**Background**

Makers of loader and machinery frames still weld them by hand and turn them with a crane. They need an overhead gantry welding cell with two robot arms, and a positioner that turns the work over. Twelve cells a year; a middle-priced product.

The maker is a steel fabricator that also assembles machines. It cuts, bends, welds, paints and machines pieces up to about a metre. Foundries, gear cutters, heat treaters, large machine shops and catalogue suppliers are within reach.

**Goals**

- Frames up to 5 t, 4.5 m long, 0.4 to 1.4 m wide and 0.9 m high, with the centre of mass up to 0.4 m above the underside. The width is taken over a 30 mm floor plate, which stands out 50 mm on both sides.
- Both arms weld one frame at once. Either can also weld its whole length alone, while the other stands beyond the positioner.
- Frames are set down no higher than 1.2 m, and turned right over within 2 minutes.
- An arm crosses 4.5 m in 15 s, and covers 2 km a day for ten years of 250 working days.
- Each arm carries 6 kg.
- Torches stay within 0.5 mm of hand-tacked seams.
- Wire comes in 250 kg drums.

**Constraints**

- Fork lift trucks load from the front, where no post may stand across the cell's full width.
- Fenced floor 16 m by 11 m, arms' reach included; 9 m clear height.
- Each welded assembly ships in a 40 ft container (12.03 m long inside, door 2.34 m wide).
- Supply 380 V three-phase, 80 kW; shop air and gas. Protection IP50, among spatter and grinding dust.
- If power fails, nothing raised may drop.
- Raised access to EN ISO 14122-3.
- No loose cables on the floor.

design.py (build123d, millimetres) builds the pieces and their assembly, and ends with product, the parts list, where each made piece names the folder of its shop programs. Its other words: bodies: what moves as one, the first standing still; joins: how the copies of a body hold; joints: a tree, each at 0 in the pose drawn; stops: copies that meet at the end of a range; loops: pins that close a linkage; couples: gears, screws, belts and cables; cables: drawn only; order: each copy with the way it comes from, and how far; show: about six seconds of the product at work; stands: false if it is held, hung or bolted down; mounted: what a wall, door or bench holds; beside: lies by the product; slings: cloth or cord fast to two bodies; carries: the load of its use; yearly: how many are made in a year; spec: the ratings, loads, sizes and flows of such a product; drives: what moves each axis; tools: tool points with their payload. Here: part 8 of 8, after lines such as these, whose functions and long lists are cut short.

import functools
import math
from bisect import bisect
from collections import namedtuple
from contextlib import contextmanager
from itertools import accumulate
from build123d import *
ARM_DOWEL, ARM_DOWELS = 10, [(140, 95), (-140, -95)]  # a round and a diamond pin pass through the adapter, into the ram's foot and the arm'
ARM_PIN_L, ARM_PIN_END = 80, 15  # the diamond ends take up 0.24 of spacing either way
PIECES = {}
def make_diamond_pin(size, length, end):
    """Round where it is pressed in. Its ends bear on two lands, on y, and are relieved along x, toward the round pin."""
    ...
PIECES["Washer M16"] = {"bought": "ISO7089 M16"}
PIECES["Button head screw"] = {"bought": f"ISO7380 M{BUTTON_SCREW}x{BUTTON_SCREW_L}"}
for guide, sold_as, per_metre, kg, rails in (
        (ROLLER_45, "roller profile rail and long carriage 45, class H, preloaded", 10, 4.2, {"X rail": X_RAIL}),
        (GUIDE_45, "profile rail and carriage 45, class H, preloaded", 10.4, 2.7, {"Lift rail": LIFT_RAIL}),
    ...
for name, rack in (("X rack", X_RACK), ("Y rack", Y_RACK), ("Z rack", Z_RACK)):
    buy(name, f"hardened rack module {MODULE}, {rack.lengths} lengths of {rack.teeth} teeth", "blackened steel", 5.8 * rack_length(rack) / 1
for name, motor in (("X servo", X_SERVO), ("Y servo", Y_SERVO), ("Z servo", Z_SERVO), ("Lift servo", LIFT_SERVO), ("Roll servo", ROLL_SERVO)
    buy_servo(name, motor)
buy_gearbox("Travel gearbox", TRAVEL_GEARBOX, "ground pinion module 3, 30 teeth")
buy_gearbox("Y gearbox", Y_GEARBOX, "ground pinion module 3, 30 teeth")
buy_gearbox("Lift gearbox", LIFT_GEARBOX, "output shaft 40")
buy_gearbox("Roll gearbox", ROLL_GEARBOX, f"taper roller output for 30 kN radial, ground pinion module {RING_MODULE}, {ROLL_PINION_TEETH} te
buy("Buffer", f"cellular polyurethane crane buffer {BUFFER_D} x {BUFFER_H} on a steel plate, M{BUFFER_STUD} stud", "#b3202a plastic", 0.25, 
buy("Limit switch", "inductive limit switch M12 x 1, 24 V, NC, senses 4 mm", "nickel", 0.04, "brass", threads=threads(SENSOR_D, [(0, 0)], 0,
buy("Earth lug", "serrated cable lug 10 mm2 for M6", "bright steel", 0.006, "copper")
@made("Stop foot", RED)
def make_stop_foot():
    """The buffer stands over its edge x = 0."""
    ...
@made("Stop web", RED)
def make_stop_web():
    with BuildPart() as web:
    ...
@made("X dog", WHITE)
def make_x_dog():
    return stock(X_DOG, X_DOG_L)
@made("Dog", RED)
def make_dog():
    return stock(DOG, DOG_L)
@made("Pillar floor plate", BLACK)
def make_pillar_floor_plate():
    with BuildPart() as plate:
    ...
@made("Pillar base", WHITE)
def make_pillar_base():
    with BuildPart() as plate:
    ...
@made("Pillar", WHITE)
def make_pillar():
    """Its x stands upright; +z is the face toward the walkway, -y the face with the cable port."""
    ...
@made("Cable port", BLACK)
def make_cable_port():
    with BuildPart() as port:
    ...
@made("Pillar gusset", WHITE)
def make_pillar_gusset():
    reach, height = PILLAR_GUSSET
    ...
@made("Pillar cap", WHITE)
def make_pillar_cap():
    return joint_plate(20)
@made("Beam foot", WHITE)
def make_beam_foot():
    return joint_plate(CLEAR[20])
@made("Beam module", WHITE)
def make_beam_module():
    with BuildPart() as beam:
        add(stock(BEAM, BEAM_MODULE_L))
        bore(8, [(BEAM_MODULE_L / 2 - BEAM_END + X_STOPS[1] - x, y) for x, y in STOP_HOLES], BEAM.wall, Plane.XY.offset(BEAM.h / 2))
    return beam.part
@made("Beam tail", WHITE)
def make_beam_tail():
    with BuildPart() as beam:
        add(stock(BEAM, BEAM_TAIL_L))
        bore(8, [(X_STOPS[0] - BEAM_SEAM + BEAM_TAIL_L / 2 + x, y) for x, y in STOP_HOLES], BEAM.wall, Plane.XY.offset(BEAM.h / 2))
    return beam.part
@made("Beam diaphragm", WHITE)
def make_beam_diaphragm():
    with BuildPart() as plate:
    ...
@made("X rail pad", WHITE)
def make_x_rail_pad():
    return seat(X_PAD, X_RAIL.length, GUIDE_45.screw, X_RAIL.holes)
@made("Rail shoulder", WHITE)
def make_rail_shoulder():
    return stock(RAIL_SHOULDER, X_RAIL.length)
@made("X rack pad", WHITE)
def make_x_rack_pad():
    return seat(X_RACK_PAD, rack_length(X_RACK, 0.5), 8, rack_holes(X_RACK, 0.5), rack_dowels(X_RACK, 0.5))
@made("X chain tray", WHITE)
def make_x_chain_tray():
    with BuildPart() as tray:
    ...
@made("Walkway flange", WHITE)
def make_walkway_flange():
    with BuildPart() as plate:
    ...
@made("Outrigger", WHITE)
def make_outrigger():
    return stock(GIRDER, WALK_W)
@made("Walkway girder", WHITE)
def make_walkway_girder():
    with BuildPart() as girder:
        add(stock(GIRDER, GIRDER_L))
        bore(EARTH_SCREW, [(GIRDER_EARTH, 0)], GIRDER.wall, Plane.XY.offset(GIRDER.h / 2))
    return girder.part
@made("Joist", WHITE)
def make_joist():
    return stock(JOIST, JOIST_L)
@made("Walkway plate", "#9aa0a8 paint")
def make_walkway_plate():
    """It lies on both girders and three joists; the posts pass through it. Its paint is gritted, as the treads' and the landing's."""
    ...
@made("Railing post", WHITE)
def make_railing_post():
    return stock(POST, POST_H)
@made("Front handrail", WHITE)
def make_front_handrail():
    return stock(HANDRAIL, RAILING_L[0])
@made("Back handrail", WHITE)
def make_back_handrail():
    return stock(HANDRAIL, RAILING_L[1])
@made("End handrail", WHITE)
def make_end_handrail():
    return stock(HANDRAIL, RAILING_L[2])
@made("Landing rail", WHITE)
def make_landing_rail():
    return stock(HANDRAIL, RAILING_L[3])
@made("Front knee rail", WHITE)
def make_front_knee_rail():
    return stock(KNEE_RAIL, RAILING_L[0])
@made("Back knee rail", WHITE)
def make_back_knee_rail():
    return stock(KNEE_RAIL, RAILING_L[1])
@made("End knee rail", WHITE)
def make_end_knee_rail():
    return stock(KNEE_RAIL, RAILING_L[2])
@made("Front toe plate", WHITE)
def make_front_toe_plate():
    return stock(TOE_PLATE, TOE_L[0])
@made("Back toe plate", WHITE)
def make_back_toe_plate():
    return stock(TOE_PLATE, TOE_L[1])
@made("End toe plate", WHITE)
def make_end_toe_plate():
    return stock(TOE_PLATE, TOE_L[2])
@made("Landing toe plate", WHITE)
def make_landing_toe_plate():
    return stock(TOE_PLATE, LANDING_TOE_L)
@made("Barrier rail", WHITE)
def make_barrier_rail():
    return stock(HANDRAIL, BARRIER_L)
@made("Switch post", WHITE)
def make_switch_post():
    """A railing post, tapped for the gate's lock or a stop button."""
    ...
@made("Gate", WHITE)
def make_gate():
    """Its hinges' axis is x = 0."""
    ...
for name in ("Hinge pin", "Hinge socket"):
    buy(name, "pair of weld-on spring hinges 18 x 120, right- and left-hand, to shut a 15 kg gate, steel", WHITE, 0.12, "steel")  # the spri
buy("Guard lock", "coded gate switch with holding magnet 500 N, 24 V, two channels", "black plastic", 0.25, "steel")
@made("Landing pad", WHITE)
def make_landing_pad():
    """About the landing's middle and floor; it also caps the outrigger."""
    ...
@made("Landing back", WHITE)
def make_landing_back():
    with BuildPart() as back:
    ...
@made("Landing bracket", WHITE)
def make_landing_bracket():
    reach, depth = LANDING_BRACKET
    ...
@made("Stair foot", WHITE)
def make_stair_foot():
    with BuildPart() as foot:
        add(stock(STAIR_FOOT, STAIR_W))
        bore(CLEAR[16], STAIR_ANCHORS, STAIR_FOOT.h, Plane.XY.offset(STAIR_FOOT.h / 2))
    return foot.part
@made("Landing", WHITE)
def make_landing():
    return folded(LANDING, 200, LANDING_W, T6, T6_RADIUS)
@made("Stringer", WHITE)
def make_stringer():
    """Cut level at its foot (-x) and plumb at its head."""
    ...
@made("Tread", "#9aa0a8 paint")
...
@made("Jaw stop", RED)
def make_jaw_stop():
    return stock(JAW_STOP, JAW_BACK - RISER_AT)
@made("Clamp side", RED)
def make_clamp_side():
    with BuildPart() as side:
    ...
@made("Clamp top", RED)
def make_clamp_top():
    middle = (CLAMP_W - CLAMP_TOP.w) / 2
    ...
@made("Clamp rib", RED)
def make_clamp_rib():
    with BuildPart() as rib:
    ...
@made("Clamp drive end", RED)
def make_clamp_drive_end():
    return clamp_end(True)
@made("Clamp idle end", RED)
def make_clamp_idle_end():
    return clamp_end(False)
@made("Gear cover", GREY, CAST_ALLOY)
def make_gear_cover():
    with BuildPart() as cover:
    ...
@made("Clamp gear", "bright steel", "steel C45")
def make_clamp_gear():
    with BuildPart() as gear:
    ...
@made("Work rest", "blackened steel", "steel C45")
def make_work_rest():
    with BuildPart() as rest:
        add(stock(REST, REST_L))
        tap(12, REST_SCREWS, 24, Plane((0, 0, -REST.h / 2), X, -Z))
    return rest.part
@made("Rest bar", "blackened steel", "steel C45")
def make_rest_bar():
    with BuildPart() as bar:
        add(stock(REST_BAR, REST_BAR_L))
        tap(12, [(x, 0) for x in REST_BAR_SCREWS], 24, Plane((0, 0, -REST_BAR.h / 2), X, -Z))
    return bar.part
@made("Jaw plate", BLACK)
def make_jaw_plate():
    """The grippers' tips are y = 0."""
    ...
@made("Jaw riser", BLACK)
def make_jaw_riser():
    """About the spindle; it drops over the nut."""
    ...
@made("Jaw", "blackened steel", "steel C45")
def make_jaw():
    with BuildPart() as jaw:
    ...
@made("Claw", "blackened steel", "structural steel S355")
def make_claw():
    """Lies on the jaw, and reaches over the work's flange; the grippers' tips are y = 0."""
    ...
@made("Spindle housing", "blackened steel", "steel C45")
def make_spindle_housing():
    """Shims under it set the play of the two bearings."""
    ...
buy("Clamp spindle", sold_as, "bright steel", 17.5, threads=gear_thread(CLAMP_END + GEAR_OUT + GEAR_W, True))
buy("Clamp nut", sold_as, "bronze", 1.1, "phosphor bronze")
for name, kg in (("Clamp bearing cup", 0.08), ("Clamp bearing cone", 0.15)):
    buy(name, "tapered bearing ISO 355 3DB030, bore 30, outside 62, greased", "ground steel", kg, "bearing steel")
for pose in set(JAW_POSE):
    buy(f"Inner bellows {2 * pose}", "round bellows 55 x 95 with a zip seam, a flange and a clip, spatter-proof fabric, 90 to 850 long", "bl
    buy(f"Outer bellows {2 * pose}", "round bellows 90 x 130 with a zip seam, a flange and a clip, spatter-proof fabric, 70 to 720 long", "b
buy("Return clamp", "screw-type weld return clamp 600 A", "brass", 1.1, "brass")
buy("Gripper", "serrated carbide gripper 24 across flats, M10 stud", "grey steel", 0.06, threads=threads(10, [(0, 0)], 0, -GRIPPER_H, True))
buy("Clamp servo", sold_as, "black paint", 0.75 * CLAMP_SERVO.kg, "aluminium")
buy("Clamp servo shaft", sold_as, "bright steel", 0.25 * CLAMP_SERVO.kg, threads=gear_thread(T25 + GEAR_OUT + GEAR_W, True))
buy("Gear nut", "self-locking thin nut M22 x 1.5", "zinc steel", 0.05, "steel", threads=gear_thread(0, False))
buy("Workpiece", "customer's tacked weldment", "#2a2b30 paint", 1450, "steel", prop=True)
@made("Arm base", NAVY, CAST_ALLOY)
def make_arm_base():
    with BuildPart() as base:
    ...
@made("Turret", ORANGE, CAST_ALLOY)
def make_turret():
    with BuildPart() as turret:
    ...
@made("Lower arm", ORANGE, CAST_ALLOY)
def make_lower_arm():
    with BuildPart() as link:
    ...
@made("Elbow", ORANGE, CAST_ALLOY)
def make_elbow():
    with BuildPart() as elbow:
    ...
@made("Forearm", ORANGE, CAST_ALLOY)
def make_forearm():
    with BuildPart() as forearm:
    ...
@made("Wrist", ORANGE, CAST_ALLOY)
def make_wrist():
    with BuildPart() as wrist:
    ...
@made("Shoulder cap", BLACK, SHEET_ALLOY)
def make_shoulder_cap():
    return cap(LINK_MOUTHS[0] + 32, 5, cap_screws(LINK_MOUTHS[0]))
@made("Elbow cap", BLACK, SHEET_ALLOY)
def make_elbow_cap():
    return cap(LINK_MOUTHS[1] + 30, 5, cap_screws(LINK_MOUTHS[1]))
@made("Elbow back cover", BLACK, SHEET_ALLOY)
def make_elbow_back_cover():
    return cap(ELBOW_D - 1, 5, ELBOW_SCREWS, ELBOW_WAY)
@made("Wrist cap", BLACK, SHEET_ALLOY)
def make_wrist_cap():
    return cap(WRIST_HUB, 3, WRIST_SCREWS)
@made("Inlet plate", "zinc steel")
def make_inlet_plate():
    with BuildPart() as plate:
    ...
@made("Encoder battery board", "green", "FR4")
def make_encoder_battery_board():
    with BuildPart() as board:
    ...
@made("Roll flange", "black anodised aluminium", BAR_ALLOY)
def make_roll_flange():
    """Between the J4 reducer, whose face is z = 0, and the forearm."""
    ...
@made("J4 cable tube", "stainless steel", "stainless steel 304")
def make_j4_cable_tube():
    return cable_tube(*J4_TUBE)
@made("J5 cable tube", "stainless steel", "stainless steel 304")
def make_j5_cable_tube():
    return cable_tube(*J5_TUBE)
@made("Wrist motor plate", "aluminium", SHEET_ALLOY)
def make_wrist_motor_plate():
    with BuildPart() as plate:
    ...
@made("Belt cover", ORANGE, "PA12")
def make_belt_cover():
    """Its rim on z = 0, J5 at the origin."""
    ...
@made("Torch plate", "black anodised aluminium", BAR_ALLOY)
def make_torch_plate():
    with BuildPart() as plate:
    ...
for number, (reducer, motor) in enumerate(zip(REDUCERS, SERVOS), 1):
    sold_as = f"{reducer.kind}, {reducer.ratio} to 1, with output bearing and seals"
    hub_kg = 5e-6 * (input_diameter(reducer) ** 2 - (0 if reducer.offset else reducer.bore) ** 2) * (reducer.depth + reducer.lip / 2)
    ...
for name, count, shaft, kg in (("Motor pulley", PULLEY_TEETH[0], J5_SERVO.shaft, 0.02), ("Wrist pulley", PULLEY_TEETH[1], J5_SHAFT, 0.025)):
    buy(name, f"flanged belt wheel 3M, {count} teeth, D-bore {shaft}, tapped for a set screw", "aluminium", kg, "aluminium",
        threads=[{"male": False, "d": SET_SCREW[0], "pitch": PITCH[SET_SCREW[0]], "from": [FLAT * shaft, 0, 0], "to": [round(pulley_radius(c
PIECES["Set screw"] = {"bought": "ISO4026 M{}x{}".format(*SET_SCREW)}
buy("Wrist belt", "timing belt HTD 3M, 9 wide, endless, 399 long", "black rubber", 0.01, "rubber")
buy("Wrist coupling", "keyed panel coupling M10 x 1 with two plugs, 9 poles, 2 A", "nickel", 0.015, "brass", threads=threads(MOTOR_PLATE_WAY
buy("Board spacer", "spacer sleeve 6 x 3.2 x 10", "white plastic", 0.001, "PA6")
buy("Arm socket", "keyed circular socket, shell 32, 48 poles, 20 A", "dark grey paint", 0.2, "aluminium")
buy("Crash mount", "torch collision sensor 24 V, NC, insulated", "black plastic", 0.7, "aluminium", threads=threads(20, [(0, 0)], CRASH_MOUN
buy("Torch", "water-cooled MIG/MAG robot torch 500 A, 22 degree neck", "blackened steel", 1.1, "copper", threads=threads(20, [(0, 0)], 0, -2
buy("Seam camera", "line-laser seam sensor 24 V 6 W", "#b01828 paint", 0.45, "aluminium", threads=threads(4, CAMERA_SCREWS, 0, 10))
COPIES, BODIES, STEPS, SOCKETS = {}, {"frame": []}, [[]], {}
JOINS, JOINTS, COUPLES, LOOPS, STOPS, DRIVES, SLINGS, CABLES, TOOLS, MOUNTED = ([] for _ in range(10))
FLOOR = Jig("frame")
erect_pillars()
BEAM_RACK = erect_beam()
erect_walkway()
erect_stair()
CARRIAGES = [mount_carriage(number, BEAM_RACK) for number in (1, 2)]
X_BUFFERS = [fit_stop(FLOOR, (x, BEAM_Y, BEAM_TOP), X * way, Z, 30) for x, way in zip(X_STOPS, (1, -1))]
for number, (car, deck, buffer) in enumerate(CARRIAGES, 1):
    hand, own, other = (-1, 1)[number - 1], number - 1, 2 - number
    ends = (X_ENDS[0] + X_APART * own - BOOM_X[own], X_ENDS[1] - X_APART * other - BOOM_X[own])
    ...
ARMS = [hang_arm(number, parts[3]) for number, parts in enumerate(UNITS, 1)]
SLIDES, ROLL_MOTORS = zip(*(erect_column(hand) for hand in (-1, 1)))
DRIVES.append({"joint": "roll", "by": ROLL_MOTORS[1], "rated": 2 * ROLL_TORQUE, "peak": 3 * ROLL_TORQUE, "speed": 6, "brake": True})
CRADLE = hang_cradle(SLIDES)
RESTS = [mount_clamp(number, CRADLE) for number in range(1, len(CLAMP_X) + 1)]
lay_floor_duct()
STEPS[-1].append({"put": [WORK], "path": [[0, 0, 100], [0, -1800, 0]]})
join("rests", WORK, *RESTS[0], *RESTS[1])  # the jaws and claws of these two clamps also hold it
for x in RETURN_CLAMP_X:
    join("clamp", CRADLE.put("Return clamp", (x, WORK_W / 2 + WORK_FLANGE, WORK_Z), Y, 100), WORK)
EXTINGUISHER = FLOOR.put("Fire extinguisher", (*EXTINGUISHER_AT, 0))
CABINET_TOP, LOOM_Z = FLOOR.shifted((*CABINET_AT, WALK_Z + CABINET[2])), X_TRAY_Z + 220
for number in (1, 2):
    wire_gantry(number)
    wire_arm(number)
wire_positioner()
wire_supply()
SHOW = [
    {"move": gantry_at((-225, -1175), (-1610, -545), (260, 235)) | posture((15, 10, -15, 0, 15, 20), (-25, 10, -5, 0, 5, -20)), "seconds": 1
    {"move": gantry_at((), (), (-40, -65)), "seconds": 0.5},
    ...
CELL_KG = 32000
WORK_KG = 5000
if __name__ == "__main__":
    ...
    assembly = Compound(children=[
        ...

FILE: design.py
        *[at * make_diamond_pin(ARM_DOWEL, ARM_PIN_L, ARM_PIN_END) for at in COPIES["Diamond pin 10x80"]],  # Diamond pin 10x80
    ])

product = {
    "name": "Twin-arm overhead gantry welding cell with lifting positioner",
    "yearly": 12,
    "pieces": {name: PIECES[name] for name in COPIES},
    "bodies": BODIES,
    "joins": JOINS,
    "joints": JOINTS,
    "couples": COUPLES,
    "loops": LOOPS,  # the left slewing ring
    "stops": STOPS,
    "slings": SLINGS,
    "drives": DRIVES,
    "tools": TOOLS,
    # Mains, 3 x 380 V 160 A (97 kVA): 4 x 50 mm2 up the right pillar to the cabinet's fused isolator; from its breakers 2 x 50 A to the welders, 2 x 4 A to the coolers.
    # Earth: from the cabinet's bar a 10 mm2 lead each to the beam, the walkway, the columns, carriages, saddles and rams; each motor's cable earths its case and the link that carries it.
    # Drive bus, 540 V DC 70 A, from the cabinet's rectifier behind two contactors in series; one servo drive a motor, each with its own fuse and a 24 V 2 A brake output.
    # Control, 24 V DC 40 A, from the cabinet's switching supply, each branch behind a 4 A breaker: brakes, air valves, limit switches, height sensors, crash mounts, seam cameras, grease pumps, gate lock and the stop circuit.
    # Weld, 14 to 39 V 500 A: welder, hose package (185 mm2, gas, water), feeder, water-cooled torch hose, torch, work, return clamp, 185 mm2 lead, slip ring, 2 x 95 mm2, welder. Feeder: 42 V 3 A from its welder.
    # The slip rings' brushes are insulated from their housings, so no weld current crosses a guide or bearing.
    # Air, 6 bar: shop's main, a valve in the cabinet, a hose through the chains to each rail brake, which shuts when the valve drops.
    # Gas: shop's main, welder, hose package, feeder's valve, torch. Water: cooler, welder, hose package, torch, and back. Both run only in hoses and bought units, whose passages aren't drawn
    # Backup, 3.6 V: the battery board in each arm's base keeps its six encoders counting for 18 months.
    # X, Y and Z servos (peak 24, 13, 20 A): a hybrid cable each, 4 x 2.5 mm2 with brake and encoder pairs, through the energy chains.
    # J1 to J6 (peak 13, 13, 7, 3, 1.5, 1 A): one trunk to the arm's socket, then a hybrid cable each through J1's bore; J5 and J6 through J4's tube, J6 from its coupling through J5's tube.
    # Lift servos (18 A) and roll servos (7 A): a hybrid cable each through the floor duct; the controller keeps each pair in step.
    # Clamp servos (3 A): each has its drive built in; bus (10 A DC fuses in both poles), 24 V (4 A), stop and data go in one cable to the right slip ring, and in four along the cradle's duct, all with 1.5 mm2 power cores.
    # Limit switches (NC; the one on the strut stops both carriages) and grease pumps: a signal cable each to the cabinet's inputs and outputs. Crash mounts and seam cameras: along the torch hose, then in the hose package.
    # Stop buttons (left column, walkway) and the walkway gate's lock: two channels to the cabinet's safety relay, which drops both contactors, lets all brakes close and cuts both arcs.
    # Height sensors: a signal cable each to the cabinet's level monitor, which has no part in the lifts' control, and trips the stop buttons' safety relay when the slides stand too far apart.
    # The gate opens only once the gantry stands, and the circuit is reset from the floor. The cell's fence and its gates are the customer's.
    "cables": CABLES,
    "order": STEPS[0],
    "show": SHOW,
    "carries": [{"on": sum(RESTS, []), "newtons": 9.81 * WORK_KG}, {"on": ["Walkway plate-5"], "newtons": 2000}],
    "spec": {"grams": 1000 * CELL_KG, "volts": 380, "watts": 80000, "ip": 50},
    "stands": False,
    "mounted": MOUNTED,  # anchored and grouted
    "beside": [EXTINGUISHER],  # it stands on the floor by the left column
}
